We need a modular robot for keyhole surgery: four bedside carts, three carrying an instrument and one the stereo endoscope, each ending in a continuum tip that bends like a snake. The buyers are surgical departments in larger hospitals, and we expect to build about 20 systems a year. It's a premium product: safety and precision come before cost, but don't spend where nobody benefits. The surgeon's console and the equipment cart are another team's job. The equipment cart gives each of your carts isolated, battery-backed 24 V at 10 A and a CAN bus.

An instrument must lift 500 g. Its jaws should get 250 mm past the inner end of the trocar and 100 mm to any side of its axis, and roll through 300°. Assistants stand right beside the patient, so nothing big may swing about during surgery. One nurse rolls a cart in, guides it to the port by hand and lets go, and it must stay there, also if power fails. Tables vary by 200 mm in height. Keep a cart under 160 kg and inside 1 m square on the floor, and it mustn't tip if someone leans on the arm's end with 100 N. A tool must come right out of its trocar within 10 s and be swapped by hand. With no power at all, staff must still get it out of the patient. Whatever enters the patient is steamed at 134 °C; motors can't be. IEC 60601-1 and 60601-2-77 apply.

The trocars are fixed: for 8 mm instruments and a 10 mm endoscope, with a docking neck 19.9 mm across and 54 mm long, a groove 17 mm across and 5.4 mm wide centred 33 mm from the head, and a cannula ending 142 mm past the neck. The theatre's tracker needs four 11.5 mm reflective spheres on each arm. We have machining, sheet metal, welding, printing, painting and a clean room, and outside suppliers for mouldings, castings, extrusions, medical tubing, electronics and the rest.

The designer's answer:

## What 500 g does to a thin tip

With the tip straight and level, the load hangs 20 mm beyond the last ring. The first bending segment is 48 mm long and the second 63 mm, each followed by 7 mm of rigid tube. The lever at the first segment's base is 48 + 7 + 63 + 7 + 20 = 145 mm, so it carries 4.9 N × 145 mm = 0.71 N m. The second carries 4.9 × 90 = 0.44 N m.

The segments bend 90° and 120°. With the first bent fully and the second straight, the jaws stand 48/(π/2) + 97 = 128 mm to the side. The tip reaches sideways by itself, so the stand can be locked throughout surgery.

## Choices that settle the layout

| Question | Option that loses | Option taken |
|---|---|---|
| Reaching sideways | Pivoting a stiff instrument about the port swings the whole beam beside the assistants | A still stand; feed, roll and two bending segments do the work |
| Bending the tip | Wires only pull: 0.71 N m / 2.85 mm = 249 N on one side | Nitinol rods push and pull: 125 N on each side |
| Moving 18 rods | One actuator for each rod | Two nested rear segments, bent by four screws |
| Holding a joint | The 74 mm brake alone: 1.2 N m | The same brake behind a 100:1 reducer: 120 N m |
| Feeding | Belt on a 20 mm pulley: 0.2 N m / 10 mm = 20 N | Screw of 4 mm lead: about 280 N at 90% efficiency |

## Eighteen rods, four screws

Six rods end at the first segment and twelve at the second, all on a 2.85 mm radius. Behind the stem they fan out to rings of 12 and 20 mm radius. Bending a rear ring moves all its rods in the right proportion. The second segment's rods also pass through the first, so their sliders travel for both bends: 210° × 2.85 mm = 10.4 mm either way.

Each screw has a right-hand M5 and a left-hand M4 thread, both of 0.5 mm pitch, so one slider pushes as the other pulls. Every slider is fixed to a 6 mm guide rod running in two plates 75 mm apart, which keeps it from cocking. At the 150 N limit, guide friction raises the screw load to an estimated 195 N a slider. With friction of 0.2, the two threads need 0.12 + 0.10 = 0.22 N m; the motor is rated at 0.25.

A fifth screw works the jaws. The endoscope has four rods a segment and no jaw drive.

## Getting out of the trocar without moving the cart

Clearing the 54 mm neck and the 142 mm beyond it, then reaching 250 mm beyond, takes 446 mm. I choose 580 mm: the jaws stop 65 mm behind the neck and reach 319 mm beyond the cannula. At full feed 26 mm remain between tool cone and trocar clamp, room for a finger.

## What each axis needs and has

| Axis | Need | Available |
|---|---|---|
| Lift, 250 mm | about 48 kg (estimate) = 470 N | 480 N gas spring; brake holds 2 N m × 2π/16 mm = 785 N |
| Shoulder | 35 N m on a 10° slope (estimate) | 120 N m |
| Elbow | 18 N m on that slope (estimate) | brake 1.2 × 50 = 60 N m; reducer rated at only 17 N m, 69 momentary |
| Swivel, tilt | 36 and 30 N m of weight (estimates) | spring balancers; brakes hold 120 N m |
| Feed | under 170 N of carriage (the whole beam is about 17 kg) + 60 N push | 280 N |
| Roll | 4.9 N × 128 mm = 0.63 N m | 0.25 × 84/18 = 1.17 N m, rated 1.1 |
| First, second segment | 0.71, 0.44 N m | 150 and 110 N × 5.7 mm = 0.85, 0.63 N m |

The four stand joints share a crossed roller bearing rated at 736 N m. Even all 48 kg hung 640 mm out, plus 36 N m, makes only 337 N m; 100 N leaning on the nose adds 100 N × 1.15 m = 115 N m. With the brakes open, the balancers leave under 8 N m; their friction and the reducers' drag, 5 N m each, hold that. This balance is right only with the feed at home, so the stand is released only there.

## Where sterile begins

Motors stay behind an acetal barrier that snaps onto the motor unit. Five couplings pass the rotation through it. Each can retreat 1.6 mm until the motor's 1.5 mm tongue finds its slot, so nobody has to align them. The rest of the cart needs a sterile drape, which isn't designed yet. A hand-turned ring draws the tool in on three ramps of 2.5°, too shallow to run back.

The tool's PPSU sleeve grows more in steam than the steel pillars inside: 40 × 10⁻⁶ × 190 mm × 114 K = 0.87 mm. It is bonded only at the cone, and its rear end has 1.5 mm of room.

## Eighty carts a year: materials and processes

This volume doesn't repay injection moulds. Castings for the arm would still need their bearing bores machined.

| Pieces | Material | Process and what it asks |
|---|---|---|
| Chassis, legs, spines, mast | S235 | Cut and welded; the mast's rail seats milled in one set-up |
| Inner column | 6063-T6 | Sawn square tube; shims take up its tolerance |
| Arm links, wrist, tilt bracket | 6061-T6 | Milled from solid; pockets open to one side |
| Joint hubs, roll gears | C45 | Turned; flats milled, teeth broached or hobbed |
| Base cover | ABS | Vacuum-formed, with 2° of draft |
| Column shrouds, handles, loom fittings | PETG | Printed; the shroud is split to fit the printer |
| Motor unit's housing and plates | 6061-T6 | Turned and milled |
| Barrier, lock ring | acetal | Turned and milled |
| Tool screws; sliders | 303; phosphor bronze | Turned; milled. Unlike metals for the running threads |
| Stems, rings, guide tubes | 304 | Cut, turned, bent |
| Jaws | 420 | Milled, serrated, hardened |
| Tool sleeve and cones | PPSU | Sawn and turned |
| Endoscope cores | PTFE | Cut from extruded multi-lumen profile |

Rails, ball screws, bearings, reducers, brakes, balancers, motors, castors and trocars are bought.

## Cables and the stop

Brake leads run through the joints' 14 mm hub bores. Motor power and the bus take a 23 mm loom outside the arm, and a second loom to the carriage. The servo boards roll with their motors, so only power and bus cross the slip ring. The motors take 5.5 A, or 9 A for a second, and the logic 0.4 A, so the peak is 9.4 A. The stand's brakes need 2 A, but only while the motors rest.

The stop button opens two relays in series. It cuts the motors but leaves logic, encoders and brake release alive.

## Building and opening it

Weld the chassis, then fit lift, inner column and covers. Each joint goes on as a set of reducer, bearing, hub and brake, followed by the next link. Beam and motor unit are built aside. Tools are built in the clean room, and the trocar goes over a straight tip. For service, the brake board comes down on a tray under the chassis, still plugged in.

## Check against the brief

| Target | Verdict |
|---|---|
| Lift 500 g | To be tested: 0.71 of 0.85 and 0.44 of 0.63 N m at the worst lever, before friction and bending stiffness of the rods, which have to be worked out |
| 250 mm deep, 100 mm sideways | Met: 319 mm (endoscope 313) and 128 mm; at 250 mm deep still 110 mm sideways |
| Roll 300° | Met: 360° |
| Still stand in surgery | Met: its joints have no motors |
| Rolled in and guided by one nurse | To be tested: imbalance, friction and drag at the tilt can resist the hand with 8 + 5 + 5 = 18 N m. The gas spring pushes harder the further it is pressed in, so its surplus at the lowest position has to be worked out from the arm's weighed mass |
| Stays when released, or without power | To be tested; spring-applied brakes close without power. On a 10° slope the elbow's reducer carries 18 N m against 17 rated, and a sideways push on the nose of about 60 N m / 0.85 m = 70 N makes the elbow slip. It must get the other joints' 100:1 reducer, rated at 40 N m, which is 9 mm deeper. The shoulder then slips first, on a level floor at 120 N m / 1.15 m = 104 N, so close to a 100 N lean that the brake's least torque has to be confirmed |
| Table height 200 mm | Met: 250 mm |
| 1 m square | Met: 880 mm with the castors turned outward |
| Under 160 kg | Estimated at 125 kg; to be weighed |
| No tipping at 100 N | To be tested; about 212 N m in hand sideways (estimate) against 100 N × 1.7 m = 170 |
| Tool out in 10 s, swapped by hand | Met with a straight tip: 580 mm at 70 mm/s = 8.3 s. Missed from full feed with the tip fully bent: 3.1 s to straighten it, then 515 mm in 7.4 s, make 10.5 s. A faster feed motor must give 80 mm/s, for 3.1 s + 515/80 = 9.5 s; starting and stopping have still to be timed, and its extra current has to fit the 10 A. The lock ring is turned by hand |
| Out with no power | Instruments: to be tested; keys free the jaws, straighten the tip and wind the feed, which takes 145 turns over its full travel. Endoscope: missed, as its cone has no holes for straightening a bent tip. It needs the instruments' four key holes, and the camera cable, which leaves in front of one screw, another way out |
| Steam at 134 °C | To be tested, above all camera head, bonds, PTFE cores and acetal barrier |
| 24 V, 10 A | To be measured: 9.4 A at the peak (estimate), before the faster feed motor's extra |
| Trocars and tracker | Met: closed 20 mm bore for the 19.9 mm neck, with a 5 mm screw in its 5.4 mm groove; four 11.5 mm spheres |
| IEC 60601-1, 60601-2-77 | To be tested, among other things for leakage current, single faults and tipping on a 10° slope; a risk management file is needed too |
| Cost | Not costed |

The main trade-off is stiffness. A straight tip is estimated to give 8 mm at 1 N and 38 mm at the full load, which the surgeon must correct by sight. If that load slips, the tip springs back into tissue. Thicker rods have no room, as their ferrules already lie side by side, so both bending segments must become shorter, as far as the 100 mm sideways allow, and the spring-back that remains has to be tested. The beam's tail can also meet the upper arm when the elbow is folded past 45° and the swivel turned past 30° toward it at a shallow tilt. Only a hand can bring it there, but another hand may be in between: the tail must get a soft buffer, at the cost of some travel and with a hole for the feed's key; its squeeze on a hand has to be measured.

## Open points

The model that follows has none of these changes yet, and each holds up its release:

- elbow reducer
- feed motor
- endoscope cone
- shorter bending segments
- tail buffer
- sterile drape

design.py (build123d, millimetres) builds the pieces and their assembly, and ends with product, the parts list, where each made piece names the folder of its shop programs. Its other words: bodies: what moves as one, the first standing still; joins: how the copies of a body hold; joints: a tree, each at 0 in the pose drawn; stops: copies that meet at the end of a range; couples: gears, screws, belts and cables; springs: their two ends; cables: drawn only; order: each copy with the way it comes from, and how far; show: about six seconds of the product at work; yearly: how many are made in a year; spec: the ratings, loads, sizes and flows of such a product; drives: what moves each axis; tools: tool points with their payload. Part 1 of 5:

FILE: design.py
"""Modular continuum surgical robot: four bedside carts, three with instruments and one with the endoscope."""
import math
from contextlib import contextmanager
from functools import cache

from build123d import *


X, Y, Z = Vector(1, 0, 0), Vector(0, 1, 0), Vector(0, 0, 1)
CUT, LEAD_IN = Mode.SUBTRACT, 0.8
PITCH = {2.5: 0.45, 3: 0.5, 4: 0.7, 5: 0.8, 6: 1, 8: 1.25, 12: 1.75}  # ISO coarse threads
CLEAR = {2.5: 2.9, 3: 3.4, 4: 4.5, 5: 5.5, 6: 6.6, 8: 9}
COUNTERBORE = {2.5: 5, 3: 6.5, 4: 8, 5: 10, 6: 11, 8: 15}


def polar(radius, angle, z=0):
    return Vector(radius * math.cos(math.radians(angle)), radius * math.sin(math.radians(angle)), z)


def around(radius, count, z=0, start=0):
    return [polar(radius, start + k * 360 / count, z) for k in range(count)]


# ---- Base and column: origin on the floor under the shoulder, x forward
LEG_REACH, LEG_TIP, LEG_ROOT, WAIST = 527, 38, 48, 228  # the star: tip radius, half widths of a leg, half width between legs
WAIST_R, TIP_R = 250, 23
BASE_WALL, BASE_EDGE_R, BASE_Z, NECK_Z = 3, 9, 210, 660
FLARE = [(205, 560, 559), (262, 455, 454), (308, 342, 341), (345, 258, 252), (372, 205, 180), (400, 166, 110),
         (440, 141, 68), (500, 127, 54), (580, 121, 50), (660, 118, 48), (740, 115, 46)]  # z, half width, corner radius
COVER_SEAT = Plane((430, 0, 273.1), z_dir=Z.rotate(Axis.Y, 23))  # on the cover, over each leg
PLUG_SEATS = [Plane((141, y, 440), z_dir=Z.rotate(Axis.Y, 68)) for y in (-63, 63)]
PAD_T = 2  # rubber washers either side of the cover
SKIRT_GAP, SKIRT_T, SKIRT_SCREW = 1, 1.5, (8, 178)  # the screw: from the leg's middle, height
SKIRT_TOP, SKIRT_HEM = [(0, 300), (130, 284), (215, 257), (290, 233), (380, 214)], [(0, 192), (130, 177), (215, 153), (290, 141), (380, 138)]
CHASSIS, CHASSIS_CORNER, CHASSIS_T, DECK_Z = 300, 180, 40, 245
REAR_DECK, REAR_CORNER, REAR_DECK_X = 215, 270, -30  # the chassis plate's wider rear: half width, corner, start
LEG_T, CASTOR_REACH, CASTOR_H, WHEEL_D, TRAIL = 30, 470, 158, 125, 40
MAST_BACK, MAST_FRONT, MAST_W, MAST_WALL, MAST_TOP = -18.5, 41.5, 120, 8, 900
RAIL_SEAT, LIFT_RAIL_W, SHIM_T = 40, 20, 2  # the rails' milled seats; shims are peeled to take up what the tubes stray
SPINE_X, SPINE_T, SPINE_W, REAR_SPINE_X = 102, 6, 146, 98  # the rear spine is thicker inward
COVER_SCREWS = [(y, 806) for y in (-65, 65)]
BAR_D, BAR_L, BAR_Z, BAR_SCREW_Y, BAR_SINK = 25, 500, 945, 45, 7
BAR_PROFILE = [(0, -BAR_L / 2), (BAR_D / 2, -BAR_L / 2, 3), (BAR_D / 2, BAR_L / 2, 3), (0, BAR_L / 2)]
PANEL_Y, INLET_Z, STOP_Z, CABLE_HOLE_Z = 25, 700, 765, 380
BAY_END, BAY_HALF, TRAY_T, TRAY_SCREWS = -24, 43, 5, [(x, y) for x in (-135, -35) for y in (-52, 52)]  # the board's bay in the chassis plate
BOARD_X, BOARD_SIZE, BOARD_HOLES, BOARD_T = -87, (120, 80), [(x, y) for x in (-54, 54) for y in (-34, 34)], 1.6
SUPPLY_SOCKET, STOP_SOCKET, ARM_SOCKET, BRAKE_SOCKETS = (-39, 30), (-54, -14), (-13, 30), [(x, 30) for x in range(7, 44, 9)]
SHROUD = [(615, 16, -123, 125), (720, 18, -123, 123), (810, 20, -125, 122), (870, 22, -140, 121), (905, 23, -162, 120), (929, 23, -185, 120)]  # z, slant, back, half width
SHROUD_R, SHROUD_WALL, RIM_W, RIM_T = 50, 3, 15, 12
RIM_SEAT = Plane((0, 0, SHROUD[-1][0]), X.rotate(Axis.Y, SHROUD[-1][1]), Z.rotate(Axis.Y, SHROUD[-1][1]))
RIM_SCREWS, RIM_SINK, RIM_WEB_X = [(121, y) for y in (-55, 55)], 7, -113
LIFT_LOW, LIFT_STROKE = 1030, 250  # height of the forearm's axis
LIFT_RAIL_Y, LIFT_RAIL_Z, LIFT_RAIL_L, LIFT_RAIL_HOLES = 36, 540, 360, range(30, 360, 60)
SHELF_Z, SHELF_T, SHELF_SCREW_Y = 505, 25, (-3, 42)
LIFT_SCREW, GAS_SPRING, LIFT_LEAD = Vector(-59, -35), Vector(-61, 40), 16

# ---- Inner column and arm: z = 0 at the forearm's axis
COLUMN, COLUMN_WALL, COLUMN_R, COLUMN_FOOT = 190, 5, 10, -490
HEAD_Z, HEAD_T, HEAD_LIP = -43, 35, 6
HEAD_SCREWS = [(y, -64) for y in (-60, 60)]
LIFT_CARRIAGE_Z, LIFT_PLATE_T, LIFT_NUT_Z = -440, 20, -445
LIFT_CARRIAGE_HOLES = [(x, y) for x in (-25, 25) for y in (-16, 16)]
LIFT_PLATE_SCREWS = [(s * LIFT_RAIL_Y + y, LIFT_CARRIAGE_Z + x) for s in (-1, 1) for x, y in LIFT_CARRIAGE_HOLES]
LIFT_PLATE_TOP_SCREWS = [(y, LIFT_CARRIAGE_Z + 145) for y in (-78, 78)]
NUT_BRACKET_SCREWS = [(LIFT_SCREW.Y + y, LIFT_NUT_Z - 19) for y in (-15, 15)]
UPPER_ARM, FOREARM = 300, 340
ARM_TOP, ARM_BOTTOM, ARM_SPLIT, ARM_EDGE_R = 54, -42, 16, 6
SHOULDER_R, ELBOW_R, ELBOW_STEP, ELBOW_Z = 82, 62, 64, 26
FOREARM_END, SWIVEL_X, WRIST_R, WRIST_Y, WRIST_FLANGE = 166, -66, 54, 56, 10
EAR_T = 29.5  # the wrist's ear stays clear of the heads of the swivel hub's screws
ARM_LID, ARM_LID_SCREWS = (140, 356, 56), [(x, y) for x in (148, 246) for y in (-47, 47)]  # from, to, half width
FOREARM_LID, FOREARM_LID_SCREWS, LID_T = (68, 159, 46), [(x, y) for x in (76, 151) for y in (-38, 38)], 2
SHOULDER_CAP_H, ELBOW_CAP_H, SHOULDER_CAP_SCREW, ELBOW_CAP_SCREW = 30, 19, 58, 37
SHOULDER_PLUG, PLUG_HOLE = Plane(polar(SHOULDER_R, 195, 12), z_dir=polar(1, 195)), 8
SWIVEL_SCREWS, SWIVEL_DOWELS, SWIVEL_GRIP = [(y, z) for y in (-45, 45) for z in (-33, 33)], [(-45, 0), (45, 0)], 46
DOWEL_SLOT, DOWEL_DEPTH = (7, 5.1), 10  # the first dowel centres the swivel housing, the second stands in this slot
WRIST_COVER_SCREWS = [(17, -41), (-42, 42)]
TRIM_T, ELBOW_TRIM_D, SWIVEL_TRIM_D, SWIVEL_TRIM_X, OVAL = 2, 86, 64, 232, (76, 140, 35)  # the oval: width, height, middle

# ---- The joint set that shoulder, elbow, swivel and tilt share: z = 0 on the bearing's outer face
BEARING_BORE, BEARING_D, BEARING_W, INNER_PCD, OUTER_PCD, RING_SCREWS = 35, 95, 15, 45, 83, 8
BRAKE_D, BRAKE_T, BRAKE_SINK, BRAKE_SCREWS = 74, 14, 6, around(32, 4, start=45)
REDUCERS, REDUCER_FLANGE = {"Joint": (100, -48), "Elbow": (50, -39)}, 4  # ratio and back face of the strain wave reducer between hub and brake
SPLINE_R, INPUT_D, INPUT_BORE, INPUT_FLATS = 25.4, 26, 21, 24  # size 20, with a hollow input shaft
BRAKE_END, ELBOW_BRAKE_END = (end - BRAKE_T for _, end in REDUCERS.values())
SEAT_Z = -BEARING_W - REDUCER_FLANGE
HUB_D, HUB_T, HUB_FLATS, HUB_STEP, HUB_END, WEB_Z, SHOULDER_WEB_Z = 58, 5, 18, -32, -50, 11, 16
HUB_SEAT_D, HUB_TUBE_D, HUB_PLAY, FLATS_PLAY = 22, 20, 0.04, 0.15  # the turned seats centre the hub; the milled flats only drive
RING_SINK, STOP_D, STOP_L = 4.4, 8, 10  # the stop sleeve fills one counterbore of the outer ring, which takes its shear
BALANCER_END, BALANCER_SINK, LONG_HUB_END, LEAD_WAY = -102, 22, -78, (0, -33)  # swivel and tilt have a balancer behind the brake
RANGES = {"shoulder": (-90, 90), "elbow": (-90, 90), "swivel": (-60, 60), "tilt": (10, 80)}

# ---- Beam: origin on the tilt axis, x toward the patient
BEAM_Y, BEAM_BOTTOM, BEAM_TOP, BEAM_IN, CHEEK_T, TOOL_Z = -14, 60, 130, 32, 6, 200
BEAM_OUT = BEAM_IN + CHEEK_T
NOSE_X, NOSE_END, NOSE_TOP = 445, 510, 178
BELLY = [(156, BEAM_BOTTOM, 30), (184, 36, 30), (236, 28, 120), (305, 32, 40)]
THROAT = [(436, NOSE_TOP, 20), (398, 143, 60), (345, BEAM_TOP, 120)]
TAIL = [(-548, BEAM_TOP), (-513, BEAM_BOTTOM)]
CHEEK = [*((*p, 5) for p in TAIL), *BELLY, (NOSE_END, 140, 14), (NOSE_END, NOSE_TOP, 5), *THROAT]
CREASE, CREASE_DEPTH = [(215, 18), (262, 76, 70), (410, 76), (410, 18)], 2
BED_START, BED_END, BED_TOP, BED_WALL = -503, 240, 95, 8
BED_FLOOR = BEAM_BOTTOM + BED_WALL
ROW_Z = 84
BED_SCREWS = [(x, ROW_Z) for x in (-488, -438, -325, -275, -71, 88, 141)]
BRACKET_ROW, BRACKET_LOW_ROW = [(x, ROW_Z) for x in (-18, 28)], [(x, 73) for x in (-8, 18)]
BLOCK_SCREWS, NOSE_SCREWS, KNEE_SCREW, KNEE_BUTTON = [(-530, 114), (-513, 84)], [(468, 132), (484, 156)], (193, 47), (324, 87)
HANDLE, HANDLE_SCREWS, HANDLE_BUTTON = [(-392, 0), (-348, 62), (-196, 66), (-160, 0)], [(x, ROW_Z) for x in (-414, -138)], -212
BRACKET_IN, BRACKET_OUT, BRACKET_BLEND, BRACKET_LIP = -WRIST_Y - BEAM_Y - 1, -64, 8, 1
FEED_RAIL_X, FEED_RAIL_L, FEED_RAIL_HOLES = -502, 644, range(22, 644, 40)
FEED_CARRIAGE_HOLES = [(x, y) for x in (-12.5, 12.5) for y in (-12.5, 12.5)]
FEED_Z, FEED_SHOULDER, FEED_LEAD, FEED_MOTOR_X = 104, 158, 4, 236
FLOAT_SEAT = 9  # the feed screw's 608 bearing floats in this depth, with 1 mm either way
FEED_BACK, FEED_STROKE, SLIDER_AHEAD = -538, 580, 68  # the light ring's rearmost place, which leaves a finger 26 mm between cone and clamp at full feed; the slider's middle ahead of it
SUPPORT_PCD, FEED_NUT_HOLES, LIFT_NUT_HOLES = 42, [polar(16, a) for a in (30, 150, 210, 330)], around(19, 4, start=45)  # FK10 support, ball nuts
MOTOR_BRACKET_SCREWS = [(x, y) for x in (194, 218) for y in (-16, 16)]
STRIP_Z, STRIP_W, STRIP_SINK, STRIP_SCREWS = 126, 54, 2.5, [(x, 0) for x in (-524, 176)]  # flush with the cheeks; no finger enters the two 5 mm slots beside it
LANE, LANE_D, WIRE_HOLE, WIRE_HOLE_D = (17.5, 78.5), 10, (HANDLE[-1][0], 73), 6.4  # the cable ways either side of the rail; where a handle's wires come in
CARRIAGE_STEEL = 43.4  # the steel body of the long miniature carriage 15, between its plastic end caps
SENSORS = [(FEED_BACK + SLIDER_AHEAD + x, -13) for x in (-CARRIAGE_STEEL / 2, FEED_STROKE + CARRIAGE_STEEL / 2)]  # their faces, 0.8 under the steel's ends at the ends of the stroke
SENSOR, SENSOR_H, SENSOR_SCREW, SENSOR_SLOT, SENSOR_SINK = (-4, 12, -4, 4), 4.7, 7, 10, 1.5
NOSE_SLOT, NOSE_SLOT_Z, NOSE_SLOT_DEPTH = (22, 5), 155, 5
SLIDER_HALF, SLIDER_FLOOR, SLIDER_LEG, SADDLE_Z, SADDLE, FEED_MOTOR_PCD = 30, 123, (28, 31), 132, (-61, 12), 28
SADDLE_SCREWS, STATOR_SCREW_Z, STATOR_SCREW_Y = [(x, 138) for x in (-22, 6)], 36, 12
CLAMP_X, CLAMP_TOP, CLAMP_SINK, CLAMP_SCREWS, MARKER_X, MARKER_SCREW_Y, THUMB_X = 460, 222, 38, [(468, y) for y in (-17, 17)], 501, 17, 485
CLAMP_BORE, CLAMP_END, TROCAR_D, STOPCOCK_X = 20, 518, 38, 532
NECK_GROOVE_D, NECK_GROOVE_W, THUMB_L = 17, 5.4, 20  # the thumb screw's tip stands in this groove of the trocar's neck
MARKERS = [(-34, -34), (-30, 42), (36, 40), (40, -44)]
SIDE_ELBOW, TAIL_ELBOW, ELBOW_SCREWS = (-104, 78), (-462, ROW_Z), [(-23, y) for y in (-7, 7)]
FITTINGS = {"shoulder": (34, 66, 60), "side": (10, 80, 10), "tail": (46, 62, 30)}  # mouth: along, up, angle
FITTING_RIB = 5

# ---- Motor unit and tool: z along the tool, 0 at the light ring, y up
STATOR_R, SHELL_R, SHELL_BORE, SHELL_END, UNIT_END, SHELL_THREAD = 56, 54, 102, -300, -320, 104
STATOR_PROFILE = [(50.3, -17), (51.3, -17), (52, -16.3), (52, 5), (STATOR_R, 5), (STATOR_R, 57), (55, 58), (50.5, 58), (50, 57.5), (50, 44), (44, 44), (44, 28), (50, 28), (50, 8), (50.3, 7)]
CAP_FLOOR = UNIT_END + 8
CAP_PROFILE = [(8, UNIT_END), (SHELL_R, UNIT_END, 16), (SHELL_R, SHELL_END), (51.45, SHELL_END), (51.45, -288.7), (50.75, -288), (47.5, -288), (46, -290), (46, -306), (40, CAP_FLOOR), (8, CAP_FLOOR)]
CAP_SCREWS = [Plane(p, z_dir=(p.X, p.Y, 0)) for p in around(SHELL_R, 4, -293, 45)]
SHELL_PROFILE = [(51.5, SHELL_END), (SHELL_R, SHELL_END), (SHELL_R, -5), (52, -5), (52, -19), (SHELL_BORE / 2, -19), (SHELL_BORE / 2, -286), (51.5, -286)]
BUTTON_ANGLE = 135
FEED_BUTTONS = [Plane(polar(SHELL_R, BUTTON_ANGLE, z), z_dir=polar(1, BUTTON_ANGLE)) for z in (-232, -264)]  # in and out
CLIP_Z, CLIP_L, CLIP_BORE, CLIP_HALF, CLIP_GROOVE, CLIP_SCREW_ANGLES = (-248, -281), 7, 91, 18, (48, 53, -2.5, 2.5, 1.5), (-16, 16)
CLIP_SCREWS = [Plane(polar(SHELL_R, BUTTON_ANGLE + a, z), z_dir=polar(1, BUTTON_ANGLE + a)) for z in CLIP_Z for a in CLIP_SCREW_ANGLES]
CONDUIT, CONDUIT_WALL, CONDUIT_R, CONDUIT_Z = 4, 0.5, 48.24, (-291, -6)  # the light's lead passes the rotor in a square tube
LIGHT_PROFILE = [(53.1, -5), (55.5, -5), (55.5, 5), (53.1, 5)]
ROLL_BEARINGS, GEAR_MODULE, PINION_TEETH, RING_TEETH, GEAR_Z, GEAR_W = (8, 44), 1, 18, 84, 20, 8
RING_GEAR_PROFILE = [(41, 20), (49.95, 20), (49.95, 27.5), (49.5, 28), (41, 28)]
GEAR_DOWEL, ROLL_MOTOR = polar(46.8, 90), polar(GEAR_MODULE * (RING_TEETH - PINION_TEETH) / 2, 45)
DRIVE_R, MOTOR_Z, MOTOR_PCD = 30, 5, 17
DRIVES = {"second pitch": (DRIVE_R, 0), "second yaw": (DRIVE_R, 90), "first pitch": (DRIVE_R, 180), "first yaw": (DRIVE_R, 270), "jaws": (0, 0)}
DRIVE_AT = [polar(*d) for d in DRIVES.values()]
MOTORS = [*DRIVES.values(), (ROLL_MOTOR.length, 45)]
MOTOR_SCREWS = [polar(r, a) + polar(MOTOR_PCD / 2, a + s) for r, a in MOTORS for s in (-90, 90)]
ROTOR_SCREWS, BARRIER_DOWEL, LOCATING_PIN = [polar(24, a) for a in (135, 225, 315)], polar(34, 135), polar(20, 45)
MOTOR_PLATE_PROFILE = [(0, MOTOR_Z), (43, MOTOR_Z), (43, 8), (40, 8), (40, 17.5), (39.5, 18), (0, 18)]
FACE_Z, BARRIER_Z = 66, 90
CONTACT, CONTACT_D, CONTACT_L, CHIP_L = polar(15, 225), 6, 12, 6  # the tool's memory chip is read through the barrier here
FACE_PLATE_PROFILE = [(0, 18), (39, 18), (39, 43), (40, 44), (40, 54), (43, 54), (43, 60), (53, 60), (53, 65), (51.5, 65), (51.5, 67), (53, 67), (53, 71), (51.5, 71), (51.5, 73),
                      (53, 73), (53, 77), (52, 78), (42.6, 78), (42.1, 77.5), (42.1, FACE_Z), (0, FACE_Z)]
LATCH_Z, PAWL_Z, COLLAR_Z, LATCH_ANGLES, LATCH_SCREWS = 70, 73, 78, (90, 270), [(44.9, y) for y in (-16, -10.5)]
LATCH_STOP, LATCH_STEP = 48.4, -7.5  # the tab meets its stop after 1.6 mm
LATCH = [(42.3, -19), (LATCH_STOP, -19), (LATCH_STOP, -14), (47.4, -12, 1.5), (47.4, 6, 1.25), (50, 6, 1.25), (50, -17), (52.3, -17, 1), (52.3, 8, 3), (41, 21), (36.7, 18.7), (38.7, 14.1), (42.3, 5),
         (46.6, 5, 1.5), (46.6, -5.5, 1.5), (42.3, -5.5)]
LATCH_NOTCH, BARRIER_COVER_D, BARRIER_COVER_Z, COUPLING_ROOM = (30, 60, -21, 23), 78, 68.5, 72.2
BARRIER_PROFILE = [(0, BARRIER_COVER_Z), (BARRIER_COVER_D / 2, BARRIER_COVER_Z), (BARRIER_COVER_D / 2, FACE_Z), (40.8, FACE_Z), (42, 69), (42, LATCH_Z - 0.1), (41, LATCH_Z - 0.1), (41, PAWL_Z + 0.1),
                   (42, PAWL_Z + 0.1), (42, 84), (43.8, 84), (43.8, BARRIER_Z), (0, BARRIER_Z)]
LOCK_RING_PROFILE = [(42.2, 79), (48, 79), (49, 80), (49, 104), (47.5, 126), (45.4, 126), (45.4, 101), (45.1, 100), (45.1, 89), (44.25, 89), (44.25, 84), (42.2, 84)]
FLUTES, FLUTE_D, FLUTE_END = around(53.3, 24, start=7.5), 10, 116
BAYONET_ANGLES, BAYONET_R, BAYONET_Z, BAYONET_D = (0, 120, 240), 42.5, 95, 3
RAMP_ANGLE, RAMP_W, RAMP_FLOOR, RAMP_END, RAMP_ENTRY = 2.5, 4.2, 40, -6, 13
TONGUE_W, TONGUE_H, SET_SCREW_Z, SPRING_Z, HEX, HEX_L, HEX_SOCKET = 3, 1.5, 23, 96, 4, 7, (105.5, 112)
MOTOR_COUPLING_PROFILE = [(2.01, 18.5), (5, 18.5), (5, FACE_Z + 1), (4.5, FACE_Z + TONGUE_H), (0, FACE_Z + TONGUE_H), (0, 29.5), (1.9, 29.5), (1.9, 28.5), (2.01, 28.5)]
BARRIER_COUPLING_PROFILE = [(0, FACE_Z + 0.1), (5, FACE_Z + 0.1), (5, 68.6), (7, 68.6), (7, 70.6), (5, 70.6), (5, BARRIER_Z + 1), (4.5, BARRIER_Z + TONGUE_H), (0, BARRIER_Z + TONGUE_H)]
TOOL_COUPLING_PROFILE = [(0, BARRIER_Z + 0.1), (5, BARRIER_Z + 0.1), (5, 105.1), (6.5, 105.1), (6.5, 107), (4, 107), (4, 112), (2, 112), (2, SPRING_Z), (0, SPRING_Z)]
STANDOFFS = {"Rotor standoff": 90, "Short rotor standoff": 70}  # one long and two short leave 50 mm between the last board and the slip ring
SERVO_BOARD_D, BUS_SOCKETS, MOTOR_SOCKETS, CHIP_SOCKET, BUS_PLUG_H = 84, [(21, 0), (32, 0)], [(0, -34), (0, 34)], (-31, 13), 16.5
NOTCH_R, NOTCH_D, MOTOR_NOTCH, BUS_NOTCH = 39, 10, 120, -50  # the rotor's cables are tied into notches of the boards, inside their rims
TOOL_PLATE_PROFILE = [(0, BARRIER_Z), (44, BARRIER_Z), (45, 91), (45, 100), (42.3, 100), (42.3, 104.5), (41.8, 105), (0, 105)]
SLEEVE_R, SLEEVE_WALL, SLEEVE_START, SLEEVE_END = 45, 2.5, 101.5, 291  # under the lock ring, the sleeve's rear end has room to grow in steam
FLUSH_SLOT, FLUSH_Z, FLUSH_ANGLES = (32, 5), (190, 245), (67.5, 112.5, 247.5, 292.5)
COLLAR_SEAM = [(13, 373), (11.5, 373), (11.5, 375), (13, 375)]
CONE, CONE_MOUTH, KEY_HOLE, KEY_SEAT_Z = [(SLEEVE_R, 298, 30), (14, 366, 8), (13, 372), *COLLAR_SEAM, (13, 392, 5)], (7, 389), 5, 325
PILLARS, BASE_PLATE_Z, MID_PLATE_Z, FRONT_PLATE_Z, PLATE_D, BASE_PLATE_T, PLATE_T = around(31, 4, start=45), 144, 205, 280, 82, 6, 4
CONE_BACK = FRONT_PLATE_Z + PLATE_T
CONE_GRIP, CONE_SPOT_Z, CONE_SPOT_D = 4, 320, 8  # the cone's screws sit deep under a spot face, and clamp only a thin floor that grows little in steam
CONE_SCREW_Z = CONE_BACK + CONE_GRIP
CONE_SINK = CONE_SPOT_Z - CONE_SCREW_Z
PILLAR_SPANS = {"Short pillar": (105, BASE_PLATE_Z), "Pillar": (BASE_PLATE_Z + BASE_PLATE_T, MID_PLATE_Z), "Long pillar": (MID_PLATE_Z + PLATE_T, FRONT_PLATE_Z)}
PILLAR_FLATS, PILLAR_FLATS_L = 5, 4
SCREW_LEAD, SCREW_START, REAR_SLIDER_Z, FRONT_SLIDER_Z, SLIDER_T, SLIDER_BOSS = 0.5, 109, 229, 260, 8, 5
KEY_HEX, KEY_HEX_Z, SCREW_END, SCREW_ROOM = 2.5, 286, 289, 7.5  # a nut driver through the cone straightens the tip by hand
TWIN_SCREW_PROFILE = [(0, SCREW_START), (2.5, SCREW_START), (2.5, 243.5), (2, 244), (2, 279.6), (1.7, 279.95), (1.48, 279.95), (1.48, 284.05), (1.15, 284.05), (1.15, 284.75), (1.48, 284.75),
                      (1.48, SCREW_END), (0.6, SCREW_END), (0, SCREW_END - 1)]
TWIN_THREADS, JAW_THREAD, JAW_NUT_THREAD = {5: (214, 243.5), 4: (245, 279.6)}, (150, 160.6), 11
JAW_SCREW_PROFILE = [(0, SCREW_START), (2.5, SCREW_START), (2.5, 146.1), (2, 146.1), (2, 146.85), (2.5, 146.85), (2.5, 149), (1.5, 149), (1.5, 160.6), (1.1, 161), (0, 161)]
JAW_SLEEVE, JAW_NUT, SHEATH_STOP, JAW_SQUARE, JAW_CLIP_Z = (147, 183), (156, 172.5), (175, 183), 5, 146.1
GRIP_RELEASE_Z = 178.5  # a key through a flushing slot loosens this set screw; the sheath's stop slides back and the jaws let go
ROD_SLIDER = [(25.5, -4.5, 2), (34.5, -4.5, 2), (34.5, 4, 4), (6, 23, 4), (-2.8, 23, 2), (-2.8, 8, 2), (8, 3.3, 3), (25.5, 3.3, 3)]
# Each slider is fast on a guide rod of its own that runs in two plates 75 mm apart. At a friction of 0.2 its screw gives 1.3 times the rod's force, for 0.22 N m at the limit
SLIDER_GUIDE, GUIDE_ROD_D, GUIDE_ROD_HOLE, GUIDE_ROD_START, GUIDE_ROD_L = Vector(7.5, 13.5), 5.97, 6.03, 194.5, 100  # the holes close to 6 when hard anodised
DRIVE_ROD_D, SHEATH_D = 1, 1.5  # the jaw rod's close-wound sheath takes back its pull
DRIVE_TUBE, DRIVE_TUBE_END, PUSH_TUBE, PUSH_TUBE_START, PUSH_TUBE_NOSE, PUSH_TUBE_HOLE = (1.5, 1.1), 212, (2.4, 1.6), 196, 5, 2.6  # diameter and bore; one slides over the other
FERRULE_D, TIP_FERRULE_D, FERRULE_L = 1.6, 0.9, 4
# 0.5 kg at the jaws puts 30 N on a tip rod and up to 80 N on a drive rod. The drives stop at 150 N in the first segment and 110 N in the second, or 100 N in a tip rod;
# the drive rods buckle at 335 and 225 N, their tubes at 480 N, a tip rod at 185 N. Tip rods see 1.1% strain at their tightest bends, drive rods 1.9%
ROD_R, ROD_D, ROD_HOLE = 2.85, 0.6, 0.65
ROD_ANGLES = [half + a for half in (0, 180) for a in (15, 35, 55, 75, 96, 115.5, 135, 154.5, 174)]  # they keep 6 degrees from the drive rods; every third ends at the first segment
SEGMENTS = {"first": dict(hinges=4, pitch=12, bend=90, rear_r=12), "second": dict(hinges=6, pitch=10.5, bend=120, rear_r=20)}
GUIDE_D, GUIDE_BORE, GUIDE_R, GUIDE_GATHERED, GUIDE_END = 0.9, 0.7, 36, 204, 230
ROD_SLEEVE_D, CORE_D, CORE_PLAY, CORE_BORE = 0.9, 4.7, 0.2, 2.7  # an instrument's sleeved rods lie side by side round a plain core, the endoscope's bare ones in lumens
REAR_RING_W, END_RING_T, SPACER_T, REAR_GAP = 3.2, 4, 2, 11  # the end rings see 85 MPa at the drives' limit
SPACER_SPRING_D, SPACER_WIRE = 2.6, 0.25
STEM_START, STEM_END, STEM_WALL, TIP_RING_T, POSED_BEND = 290, 786, 0.5, 3, 16
RIGID_LINK = TIP_RING_T + FERRULE_L
INSTRUMENT_D, SCOPE_D, CANNULA_END = 8, 10, 660
HOLDER_BORE = {INSTRUMENT_D: 7, SCOPE_D: 7.6}
SCOPE_PORT, NIPPLE_D, NIPPLE_L = Vector(0, 30, 350), 22, 34
SCOPE_WAY, SCOPE_WAY_D, SCOPE_WAY_L, CAMERA_WAY, CAMERA_TURN = Vector(0, 27.5, CONE_BACK), 24, 22, Vector(0, 37.5), 103
NIPPLE_PROFILE = [(3.5, -NIPPLE_L), (NIPPLE_D / 2 - 0.05, -NIPPLE_L), (NIPPLE_D / 2 - 0.05, 0, 3), (3.5, 0)]
JAW_PIN, JAW_LEVER, JAW_T, JAW_OPEN, JAW_ROOT, JAW_TIP = Vector(0, 2, 8.5), 3, 2.5, 40, 12, 26
JAW_PIN_D, JAW_PIN_L, JAW_PIN_HOLE = 1.5, 5, 1.6  # the pin still passes after hardening
JAW_NIPPLE, JAW_NIPPLE_D, JAW_SLIT, JAW_SLIT_FLOOR, SEAL_SEAT = JAW_PIN - Y * JAW_LEVER, 1.5, 1, 1.4, (TIP_RING_T / 2, 3.8)
JAW_FERRULE = Plane(JAW_NIPPLE, X, -Z.rotate(Axis.X, 10)).offset(-0.6)  # it points at the seal
TOOTH_PITCH, TOOTH_DEPTH, TEETH_START, TEETH = 1, 0.4, 15, 10  # 90 degree serrations, those of the moving jaw half a pitch on

# ---- The carts as they stand: place, heading, arm height, the four joint angles, feed, roll, castors' swivel
CARTS = {
    "A": dict(at=(-1082, 164), heading=-25, height=1032, angles=(48, -66, 0, 26), feed=455, roll=0, castors=(150, 100, 170, 120), tool=INSTRUMENT_D, bent=True),
    "B": dict(at=(-468, 905), heading=-40, height=1044, angles=(-46, 21, 7, 27), feed=435, roll=0, castors=(180, 120, 60, 170), tool=SCOPE_D, bent=False),
    "C": dict(at=(330, 1030), heading=-94, height=1073, angles=(-37, 33, 17, 34), feed=452, roll=90, castors=(200, 180, 160, 180), tool=INSTRUMENT_D, bent=True),
    "D": dict(at=(978, 564), heading=-114, height=1161, angles=(-2, -27, 36, 39), feed=275, roll=-50, castors=(60, 150, 170, 100), tool=INSTRUMENT_D, bent=False),
}
# Docked, the arms stand within a hand's width of each other. Where these joints are set first, a stand's joint swings through its whole range
ROOM = {
    "A shoulder": {"A tilt": 80, "A elbow": -90}, "A elbow": {"A shoulder": -90}, "A swivel": {"A tilt": 80, "B elbow": -90},
    "B shoulder": {"B lift": 250, "B tilt": 80, "B elbow": -90, "A shoulder": -90, "C shoulder": 90},
    "B elbow": {"B lift": 250, "B tilt": 10, "B shoulder": 90, "C tilt": 80, "D tilt": 80}, "B swivel": {"B lift": 250},
    "C shoulder": {"C lift": 250, "C tilt": 10, "C elbow": -90, "A shoulder": -90, "B shoulder": -90, "B tilt": 80, "D elbow": 90},
    "C elbow": {"C lift": 250, "C tilt": 10, "C shoulder": -90, "A shoulder": -90, "B shoulder": 0, "B tilt": 80}, "C swivel": {"C shoulder": 90},
    "D shoulder": {"D elbow": 90}, "D elbow": {"D shoulder": 45}, "D swivel": {"D elbow": 0},
}
# Where the two looms hang: points of the arm's loom, then of the motor unit's
LOOM_D, LOOM_FERRULE_D, LOOM_FERRULE_L, LOOM_SEAT = 23, 26, 15, 8
LOOMS = {
    "A": ([(-1035, 250, 1135), (-1015, 345, 1035), (-925, 325, 920), (-765, 280, 880), (-580, 250, 935), (-510, 240, 1045)],
          [(-990, 215, 1223), (-1035, 135, 1163), (-1105, 140, 1158), (-1070, 200, 1245), (-970, 270, 1340), (-885, 295, 1410)]),
    "B": ([(-580, 840, 1205), (-585, 700, 1075), (-450, 540, 935), (-235, 520, 945), (-195, 510, 1070), (-210, 465, 1165)],
          [(-645, 600, 1250), (-735, 745, 1230), (-748, 850, 1253)]),
    "C": ([(370, 935, 1225), (405, 830, 1130), (365, 620, 1030), (287, 485, 1008), (255, 520, 1105), (235, 560, 1200)],
          [(0, 975, 1205), (-88, 955, 1125), (-132, 860, 1215), (-90, 780, 1315)]),
    "D": ([(1020, 485, 1310), (1005, 365, 1220), (925, 190, 1115), (810, 30, 1110), (735, 15, 1170), (690, 75, 1280)],
          [(740, 645, 1245), (760, 710, 1140), (725, 785, 1330), (695, 750, 1520)]),
}


# ================================================================ features
def outline(points, plane=Plane.XY):
    """A closed sketch through (x, y) or (x, y, corner radius)."""
    with BuildSketch() as sketch:
        with BuildLine():
            Polyline(*(p[:2] for p in points), close=True)
        make_face()
        for p in points:
            if len(p) > 2:
                fillet(sketch.vertices().sort_by_distance((*p[:2], 0))[0], p[2])
    return plane * sketch.sketch


def rounded(x0, x1, y0, y1, r=0):
    return [(*p, r) if r else p for p in ((x0, y0), (x1, y0), (x1, y1), (x0, y1))]


def square(size, r=0):
    return rounded(-size / 2, size / 2, -size / 2, size / 2, r)


def plan(points, z0, z1, mode=Mode.ADD):
    """An outline in x, y, extruded from z0 to z1."""
    extrude(outline(points, Plane.XY.offset(z0)), z1 - z0, Z, mode=mode)


def side(points, y0, y1, mode=Mode.ADD):
    """An outline in x, z, extruded from y0 to y1."""
    extrude(outline(points, Plane.XZ.offset(-y0)), y1 - y0, Y, mode=mode)


def front(points, x0, x1, mode=Mode.ADD):
    """An outline in y, z, extruded from x0 to x1."""
    extrude(outline(points, Plane.YZ.offset(x0)), x1 - x0, X, mode=mode)


def turned(points, mode=Mode.ADD):
    """An outline in r, z, revolved about z."""
    revolve(outline(points, Plane.XZ), Axis.Z, mode=mode)


def boss(points, way, d, length, mode=Mode.ADD):
    with Locations(*(Plane(Vector(p), z_dir=way) for p in points)):
        Cylinder(d / 2, length, align=(Align.CENTER, Align.CENTER, Align.MIN), mode=mode)


def drilled(points, way, d, depth):
    boss(points, way, d, depth, CUT)


def tapped(points, way, size, depth):
    """Blind threads; the core hole goes three pitches deeper."""
    drilled(points, way, size, depth)
    drilled(points, way, size - PITCH[size], depth + 3 * PITCH[size])


def counterbored(points, way, size, sink, depth):
    drilled(points, way, CLEAR[size], depth)
    drilled(points, way, COUNTERBORE[size], sink)


def bored(point, way, d, depth):
    """A bore with its lead-in chamfer."""
    drilled([point], way, d, depth)
    with Locations(Plane(Vector(point), z_dir=way)):
        Cone(d / 2 + LEAD_IN, d / 2, LEAD_IN, align=(Align.CENTER, Align.CENTER, Align.MIN), mode=CUT)


def hexagon(flats, z0, z1, mode=Mode.ADD):
    plan([(p.X, p.Y) for p in around(flats / math.sqrt(3), 6)], z0, z1, mode)


def at_x(x, points):
    return [Vector(x, y, z) for y, z in points]


def at_y(y, points):
    return [Vector(x, y, z) for x, z in points]


def at_z(z, points):
    return [Vector(Vector(p).X, Vector(p).Y, z) for p in points]


def on(plane, points):
    return [plane.from_local_coords(Vector(p)) for p in points]


def revolved(points):
    with BuildPart() as piece:
        turned(points)
    return piece.part


def tube(d, bore, z0, z1):
    return revolved(rounded(bore / 2, d / 2, z0, z1))


def bearing_seat(joint, depth, thread=12, proud=0):
    """The fixed side of a joint: H7 seat, room for the brake, threads for the outer ring. proud: how far the bearing stands out."""
    bored(joint.offset(-proud).origin, -joint.z_dir, BEARING_D, -SEAT_Z - proud)
    drilled([joint.origin], -joint.z_dir, BRAKE_D + 1, depth)
    tapped(on(joint, around(OUTER_PCD / 2, RING_SCREWS, SEAT_Z)), -joint.z_dir, 4, thread)


def hub_seat(joint, name, web=WEB_Z):
    """The moving side of a joint: pilot for the hub, screw holes, cable way, and the arc slot that ends the range."""
    bored(joint.offset(1).origin, joint.z_dir, HUB_D, HUB_T - 1)
    drilled([joint.origin], joint.z_dir, 16, web)
    drilled(on(joint, around(INNER_PCD / 2, RING_SCREWS)), joint.z_dir, CLEAR[4], web)
    half = (RANGES[name][1] - RANGES[name][0]) / 2 - 0.6
    with BuildSketch(joint) as slot:
        with BuildLine(mode=Mode.PRIVATE):
            arc = CenterArc((0, 0), OUTER_PCD / 2, -half, 2 * half)
        SlotArc(arc, STOP_D + 1)
    extrude(slot.sketch, STOP_L - RING_SINK + 2.7, joint.z_dir, mode=CUT)


def gear_outline(teeth, inner, outer, thicker):
    """Corner and flank points of 20 degree involute teeth between two radii, one list a flank."""
    pitch_r = GEAR_MODULE * teeth / 2
    base = pitch_r * math.cos(math.radians(20))

    def half(r):
        roll = [math.tan(a) - a for a in (math.radians(20), math.acos(min(base / r, 1)))]
        return math.degrees((math.pi * GEAR_MODULE / 2 + thicker) / (2 * pitch_r) + roll[0] - roll[1])

    radii = (inner, pitch_r, outer)
    return [[polar(r, k * 360 / teeth + s * half(r)) for r in radii[::-s]] for k in range(teeth) for s in (-1, 1)]


def gear_sketch(flanks):
    with BuildSketch(Plane.XY.offset(GEAR_Z)) as teeth:
        with BuildLine():
            add([Edge.make_three_point_arc(*f) for f in flanks] + [Edge.make_line(a[-1], b[0]) for a, b in zip(flanks, flanks[1:] + flanks[:1])])
        make_face()
    return teeth.sketch


# ================================================================ base and column
def star_corners(out):
    """Corners (x, y, radius) of the four-legged outline, moved outward by out."""
    root = WAIST * math.sqrt(2) - LEG_ROOT
    sharp = [Vector(r, w).rotate(Axis.Z, a) for a in range(-45, 315, 90) for r, w in ((root, -LEG_ROOT), (LEG_REACH, -LEG_TIP), (LEG_REACH, LEG_TIP), (root, LEG_ROOT))]
    corners = []
    for k, p in enumerate(sharp):
        a, b = ((q - r).normalized().cross(Z) for q, r in ((p, sharp[k - 1]), (sharp[(k + 1) % len(sharp)], p)))
        moved = p + (a + b) * (out / (1 + a.dot(b)))
        corners.append((moved.X, moved.Y, TIP_R + out if p.length > LEG_REACH else WAIST_R - out))
    return corners


def base_form(wall):
    """The base cover as a solid, wall under its outside: a dome that flares into the neck, cut to the star with 2 degrees of draft."""
    sections = []
    for k, (z, half, r) in enumerate(FLARE):
        below, above = FLARE[max(k - 1, 0)], FLARE[min(k + 1, len(FLARE) - 1)]
        steep = math.atan2(above[0] - below[0], below[1] - above[1])
        a = half - wall * math.sin(steep)
        sections.append(outline(rounded(-a, a, -a, a, r - wall * math.sin(steep)), Plane.XY.offset(z - wall * math.cos(steep))))
    with BuildPart() as star:
        loft([outline(star_corners(-wall - (z - BASE_Z) * math.tan(math.radians(2))), Plane.XY.offset(z)) for z in (BASE_Z - 2.4 * wall, 450)])
        boss([(0, 0, 420)], Z, 440, NECK_Z - 420 + 4 * wall)
    with BuildPart() as form:
        loft(sections)
        add(star.part, mode=Mode.INTERSECT)
        flanks = [f for f in form.faces() if min(v.Z for v in f.vertices()) < BASE_Z + 1]
        fillet(list(dict.fromkeys(e for f in flanks for e in f.edges() if min(v.Z for v in e.vertices()) > BASE_Z + 1)), BASE_EDGE_R - wall)
    return form.part


def make_base_cover():
    outer, inner = base_form(0), base_form(BASE_WALL)
    with BuildPart() as cover:
        add(outer)
        add(inner, mode=CUT, clean=False)
        with Locations(*(Rot(0, 0, a) * COVER_SEAT.location for a in range(45, 360, 90)), *PLUG_SEATS):
            Cylinder(PLUG_HOLE / 2, 16, mode=CUT)
    return cover.part


def arch(points):
    return Edge.make_spline([Vector(0, y, z) for y, z in [(-y, z) for y, z in points[:0:-1]] + points])


def make_skirt():
    """A quarter of the skirt, from one leg's tip to the next."""
    top, hem = arch(SKIRT_TOP), arch(SKIRT_HEM)
    elevation = Face(Wire([top, hem, Edge.make_line(top @ 0, hem @ 0), Edge.make_line(top @ 1, hem @ 1)]))
    with BuildPart() as skirt:
        plan(star_corners(SKIRT_GAP + SKIRT_T), 100, 350)
        plan(star_corners(SKIRT_GAP), 100, 350, CUT)
        plan([(0.4, 0), (600.4, -600), (600.4, 600)], 100, 350, Mode.INTERSECT)
        extrude(elevation, 600, X, mode=Mode.INTERSECT)
        for s in (-1, 1):
            drilled([Vector(LEG_REACH, -s * SKIRT_SCREW[0], SKIRT_SCREW[1]).rotate(Axis.Z, 45 * s)], polar(1, 45 * s), 5, 5)
    return skirt.part


def make_chassis_plate():
    """Its rear half fills the cover and so outweighs the arm"""
    half, cut, rear_cut = CHASSIS / 2, CHASSIS_CORNER * math.sqrt(2) - CHASSIS / 2, REAR_CORNER * math.sqrt(2) - REAR_DECK
    left = [(half, cut), (cut, half), (REAR_DECK_X, half), (REAR_DECK_X + half - REAR_DECK, REAR_DECK), (-rear_cut, REAR_DECK), (-REAR_DECK, rear_cut)]
    with BuildPart() as plate:
        plan(left + [(x, -y) for x, y in left[::-1]], DECK_Z - CHASSIS_T, DECK_Z)
        for angle in (135, 225):  # slots for the rear legs
            plan([tuple(Vector(p).rotate(Axis.Z, angle))[:2] for p in rounded(CHASSIS_CORNER, REAR_CORNER + 10, -LEG_T / 2 - 1, LEG_T / 2 + 1)], DECK_Z - CHASSIS_T, DECK_Z, CUT)
        plan(rounded(-half, BAY_END, -BAY_HALF, BAY_HALF, 5), DECK_Z - CHASSIS_T, DECK_Z, CUT)
        tapped(at_z(DECK_Z - CHASSIS_T, TRAY_SCREWS), Z, 4, 9)
    return plate.part


def make_board_tray():  # lets the board and its fuses down from under the cart
    z = DECK_Z - CHASSIS_T - TRAY_T
    with BuildPart() as tray:
        plan(rounded(-CHASSIS / 2, BAY_END + 4, -BAY_HALF - 17, BAY_HALF + 17, 6), z, z + TRAY_T)
        drilled(at_z(z, TRAY_SCREWS), Z, CLEAR[4], TRAY_T)
        drilled([(BOARD_X + x, y, z) for x, y in BOARD_HOLES], Z, 3, TRAY_T)
    return tray.part


def make_leg():
    pad = COVER_SEAT.offset(-BASE_WALL - PAD_T)
    slope = Y.cross(pad.z_dir) * 14
    inner, outer, tip = pad.origin - slope, pad.origin + slope, LEG_REACH + SKIRT_GAP
    with BuildPart() as leg:
        side([(CHASSIS_CORNER, DECK_Z - CHASSIS_T), (260, DECK_Z - CHASSIS_T, 100), (360, CASTOR_H, 100), (tip, CASTOR_H), (tip, 200), (455, 200, 15), (outer.X, outer.Z), (inner.X, inner.Z),
              (380, DECK_Z, 30), (CHASSIS_CORNER, DECK_Z)], -LEG_T / 2, LEG_T / 2)
        tapped([(CASTOR_REACH, 0, CASTOR_H)], Z, 12, 24)
        tapped([pad.origin], -pad.z_dir, 4, 10)
        tapped([(tip, s * SKIRT_SCREW[0], SKIRT_SCREW[1]) for s in (-1, 1)], -X, 4, 9)
    return leg.part


def make_mast():
    with BuildPart() as mast:
        plan(rounded(MAST_BACK, MAST_FRONT, -MAST_W / 2, MAST_W / 2, 10), DECK_Z, MAST_TOP)
        plan(rounded(MAST_BACK + MAST_WALL, MAST_FRONT - MAST_WALL, MAST_WALL - MAST_W / 2, MAST_W / 2 - MAST_WALL, 10 - MAST_WALL), DECK_Z, MAST_TOP, CUT)
        for s in (-1, 1):  # each rail lies against the rib that is left between the seats
            front(rounded(s * (LIFT_RAIL_Y - LIFT_RAIL_W / 2), s * MAST_W, LIFT_RAIL_Z - 12, MAST_TOP + 20, 11), RAIL_SEAT, MAST_FRONT, CUT)
        drilled([(MAST_FRONT, s * LIFT_RAIL_Y, LIFT_RAIL_Z + z) for s in (-1, 1) for z in LIFT_RAIL_HOLES], -X, 5, MAST_WALL)
        counterbored([(MAST_FRONT, y, SHELF_Z - SHELF_T / 2) for y in SHELF_SCREW_Y], -X, 8, MAST_WALL, MAST_FRONT - MAST_BACK)  # the heads bear on the back wall
        drilled([(MAST_BACK, 0, CABLE_HOLE_Z)], X, 20, MAST_WALL)  # the cables' slack hangs inside the mast
    return mast.part

def spine(top, inside):
    front([(-SPINE_W / 2, DECK_Z), (SPINE_W / 2, DECK_Z), (SPINE_W / 2, top, 8), (-SPINE_W / 2, top, 8)], inside, SPINE_X + SPINE_T)
    drilled(at_x(inside, COVER_SCREWS), X, 4, SPINE_X + SPINE_T - inside)


def make_front_spine():
    with BuildPart() as plate:
        spine(850, SPINE_X)
        front(rounded(-58, 58, 290, 826, 12), SPINE_X, SPINE_X + SPINE_T, CUT)  # lets the driver reach the lift's screws
    return plate.part


def make_rear_spine():  # carries push bar, stop button and inlet
    x, thickness = REAR_SPINE_X, SPINE_X + SPINE_T - REAR_SPINE_X
    with BuildPart() as plate:
        spine(BAR_Z + 14, x)
        drilled([(x, s * BAR_SCREW_Y, BAR_Z) for s in (-1, 1)], X, 6, thickness)
        drilled([(x, -PANEL_Y, z) for z in (INLET_Z, STOP_Z)], X, 16, thickness)
        for y, z in NUT_BRACKET_SCREWS:  # their heads run in these slots
            front(rounded(-y - 6, -y + 6, LIFT_LOW + z - 8, LIFT_LOW + z + LIFT_STROKE + 8, 5), x, x + thickness, CUT)
        drilled([(x, -y, SHELF_Z - SHELF_T / 2) for y in SHELF_SCREW_Y], X, CLEAR[6], thickness)
    return plate.part


def shroud_section(row, inset):
    z, slant, back, half = row
    stretch = 1 / math.cos(math.radians(slant))
    plane = Plane((0, 0, z), X.rotate(Axis.Y, slant), Z.rotate(Axis.Y, slant))
    return outline(rounded((back + inset) * stretch, (half - inset) * stretch, inset - half, half - inset, SHROUD_R - inset), plane)


def shroud_half(way):
    """The grey column cover, split into front and back to fit the printer"""
    with BuildPart() as whole:
        loft([shroud_section(row, 0) for row in SHROUD])
    with BuildPart() as room:
        loft([shroud_section((z + (z == SHROUD[-1][0]) - (z == SHROUD[0][0]), *rest), SHROUD_WALL) for z, *rest in SHROUD])
        boss(at_x(way * (SPINE_X + SPINE_T), COVER_SCREWS), X * way, 16, 30, CUT)
        for x, y in RIM_SCREWS:  # lugs for the rim
            extrude(outline(rounded(x - 5, x + 20, y - 5, y + 5, 4), RIM_SEAT), RIM_T, both=True, mode=CUT)
    with BuildPart() as half:
        add(whole.part)
        add(room.part, mode=CUT)
        plan(rounded(way * 0.1, -way * (SHROUD[-1][2] + 1.5), -150, 150), 500, 1100, Mode.INTERSECT)  # also blunts the lip under the rim
        counterbored(at_x(way * (SPINE_X + SPINE_T + 26), COVER_SCREWS), -X * way, 4, 20, 26)
        if way < 0:
            drilled([(-SPINE_X - SPINE_T - BAR_D / 2, -150, BAR_Z)], Y, BAR_D + 1, 300)
            drilled([(-135, s * BAR_SCREW_Y, BAR_Z) for s in (-1, 1)], -X, 12, 50)
            drilled([(-SPINE_X, PANEL_Y, z) for z in (INLET_Z, STOP_Z)], -X, 42, 40)
        else:
            drilled(on(RIM_SEAT, RIM_SCREWS), -RIM_SEAT.z_dir, 2.8, RIM_T)
    return half.part


def make_front_shroud():
    return shroud_half(1)


def make_rear_shroud():
    return shroud_half(-1)


def rim_half(way):
    _, slant, back, half = SHROUD[-1]
    x0, x1 = (x / math.cos(math.radians(slant)) for x in (back, half))
    inside, r = half - RIM_W, SHROUD_R - RIM_W
    with BuildPart() as rim:
        plan(rounded(x0, x1, -half, half, SHROUD_R), 0, RIM_T)
        fillet(rim.edges().group_by(Axis.Z)[-1], 5)
        for end, web in ((x0 + RIM_W, RIM_WEB_X - RIM_W), (x1 - RIM_W, RIM_WEB_X)):  # a web crosses behind the column
            plan([(end, -inside, r), (web, -inside, 6), (web, inside, 6), (end, inside, r)], 0, RIM_T, CUT)
        plan(rounded(way * 0.4, way * 300, -150, 150), 0, RIM_T, Mode.INTERSECT)
        if way > 0:
            drilled(at_z(RIM_T, RIM_SCREWS), -Z, 4, RIM_T)
            drilled(at_z(RIM_T, RIM_SCREWS), -Z, 7.5, RIM_SINK)
    return rim.part


def make_rim():
    return rim_half(-1)


def make_front_rim():
    return rim_half(1)


def make_push_bar():
    with BuildPart() as bar:
        turned(BAR_PROFILE)
        counterbored([(BAR_D / 2, 0, s * BAR_SCREW_Y) for s in (-1, 1)], -X, 6, BAR_SINK, BAR_D)
    return bar.part


def make_shelf():
    top, middle = LIFT_SCREW + Z * SHELF_Z, SHELF_Z - SHELF_T / 2
    with BuildPart() as shelf:
        plan(rounded(SHIM_T - REAR_SPINE_X, MAST_BACK, -75, 60, 4), SHELF_Z - SHELF_T, SHELF_Z)
        bored(top, -Z, 34, SHELF_T)
        tapped([top + p for p in around(SUPPORT_PCD / 2, 4, start=45)], -Z, 4, 12)
        tapped([top + p for p in around(33, 3, -SHELF_T, 90)], Z, 4, 10)
        tapped([GAS_SPRING + Z * SHELF_Z], -Z, 8, 14)
        tapped([(MAST_BACK, y, middle) for y in SHELF_SCREW_Y], -X, 8, 19)
        tapped([(SHIM_T - REAR_SPINE_X, y, middle) for y in SHELF_SCREW_Y], X, 6, 15)
    return shelf.part


def make_inner_column():
    half, inside = COLUMN / 2, COLUMN / 2 - COLUMN_WALL
    with BuildPart() as column:
        plan(rounded(-half, half, -half, half, COLUMN_R), COLUMN_FOOT, HEAD_Z - HEAD_LIP)
        plan(rounded(-inside, inside, -inside, inside, COLUMN_R - COLUMN_WALL), COLUMN_FOOT, HEAD_Z, CUT)
        drilled(at_x(half, LIFT_PLATE_SCREWS + LIFT_PLATE_TOP_SCREWS + HEAD_SCREWS), -X, CLEAR[5], COLUMN_WALL)
        drilled(at_x(-half, NUT_BRACKET_SCREWS + HEAD_SCREWS), X, CLEAR[5], COLUMN_WALL)
        drilled(at_y(half, HEAD_SCREWS), -Y, CLEAR[5], COLUMN_WALL)
    return column.part


def make_lift_plate():  # spreads the arm's moment into the column's corners
    x = COLUMN / 2 - COLUMN_WALL
    with BuildPart() as plate:
        front(rounded(-84, 84, LIFT_CARRIAGE_Z - 40, LIFT_CARRIAGE_Z + 160), x - LIFT_PLATE_T, x)
        tapped(at_x(x, LIFT_PLATE_TOP_SCREWS), -X, 5, 10)
        drilled(at_x(x, LIFT_PLATE_SCREWS), -X, CLEAR[5], LIFT_PLATE_T)
    return plate.part


def make_nut_bracket():
    back, top = COLUMN_WALL + SHIM_T - COLUMN / 2, LIFT_SCREW + Z * LIFT_NUT_Z
    with BuildPart() as bracket:
        plan(rounded(back, top.X + 25, top.Y - 30, top.Y + 30, 3), LIFT_NUT_Z - 25, LIFT_NUT_Z)
        bored(top, -Z, 28.2, 25)
        tapped([top + p for p in LIFT_NUT_HOLES], -Z, 5, 12)
        tapped(at_x(back, NUT_BRACKET_SCREWS), X, 5, 11)
    return bracket.part


def make_column_head():
    """The plug goes in loosely; screws draw it against the tube's front and left walls, and shims fill the gap behind."""
    half, plug = COLUMN / 2, COLUMN / 2 - COLUMN_WALL
    with BuildPart() as head:
        plan(rounded(-half, half, -half, half, COLUMN_R), HEAD_Z - HEAD_LIP, HEAD_Z)
        plan(rounded(SHIM_T - plug, plug, SHIM_T - plug, plug, 8), HEAD_Z - HEAD_T, HEAD_Z - HEAD_LIP)
        bearing_seat(Plane.XY.offset(HEAD_Z), HEAD_T, 16)
        counterbored([GAS_SPRING + Z * HEAD_Z], -Z, 8, 22, HEAD_T)
        for points, way in ((at_x(plug, HEAD_SCREWS), -X), (at_y(plug, HEAD_SCREWS), -Y), (at_x(SHIM_T - plug, HEAD_SCREWS), X)):
            tapped(points, way, 5, 11)
    return head.part


# ================================================================ arm
def lid_outline(size, play, end_r):
    x0, x1, half = size[0] + play, size[1] - play, size[2] - play
    return [(x0, -half, 12 - play), (x1, -half, end_r - play), (x1, half, end_r - play), (x0, half, 12 - play)]
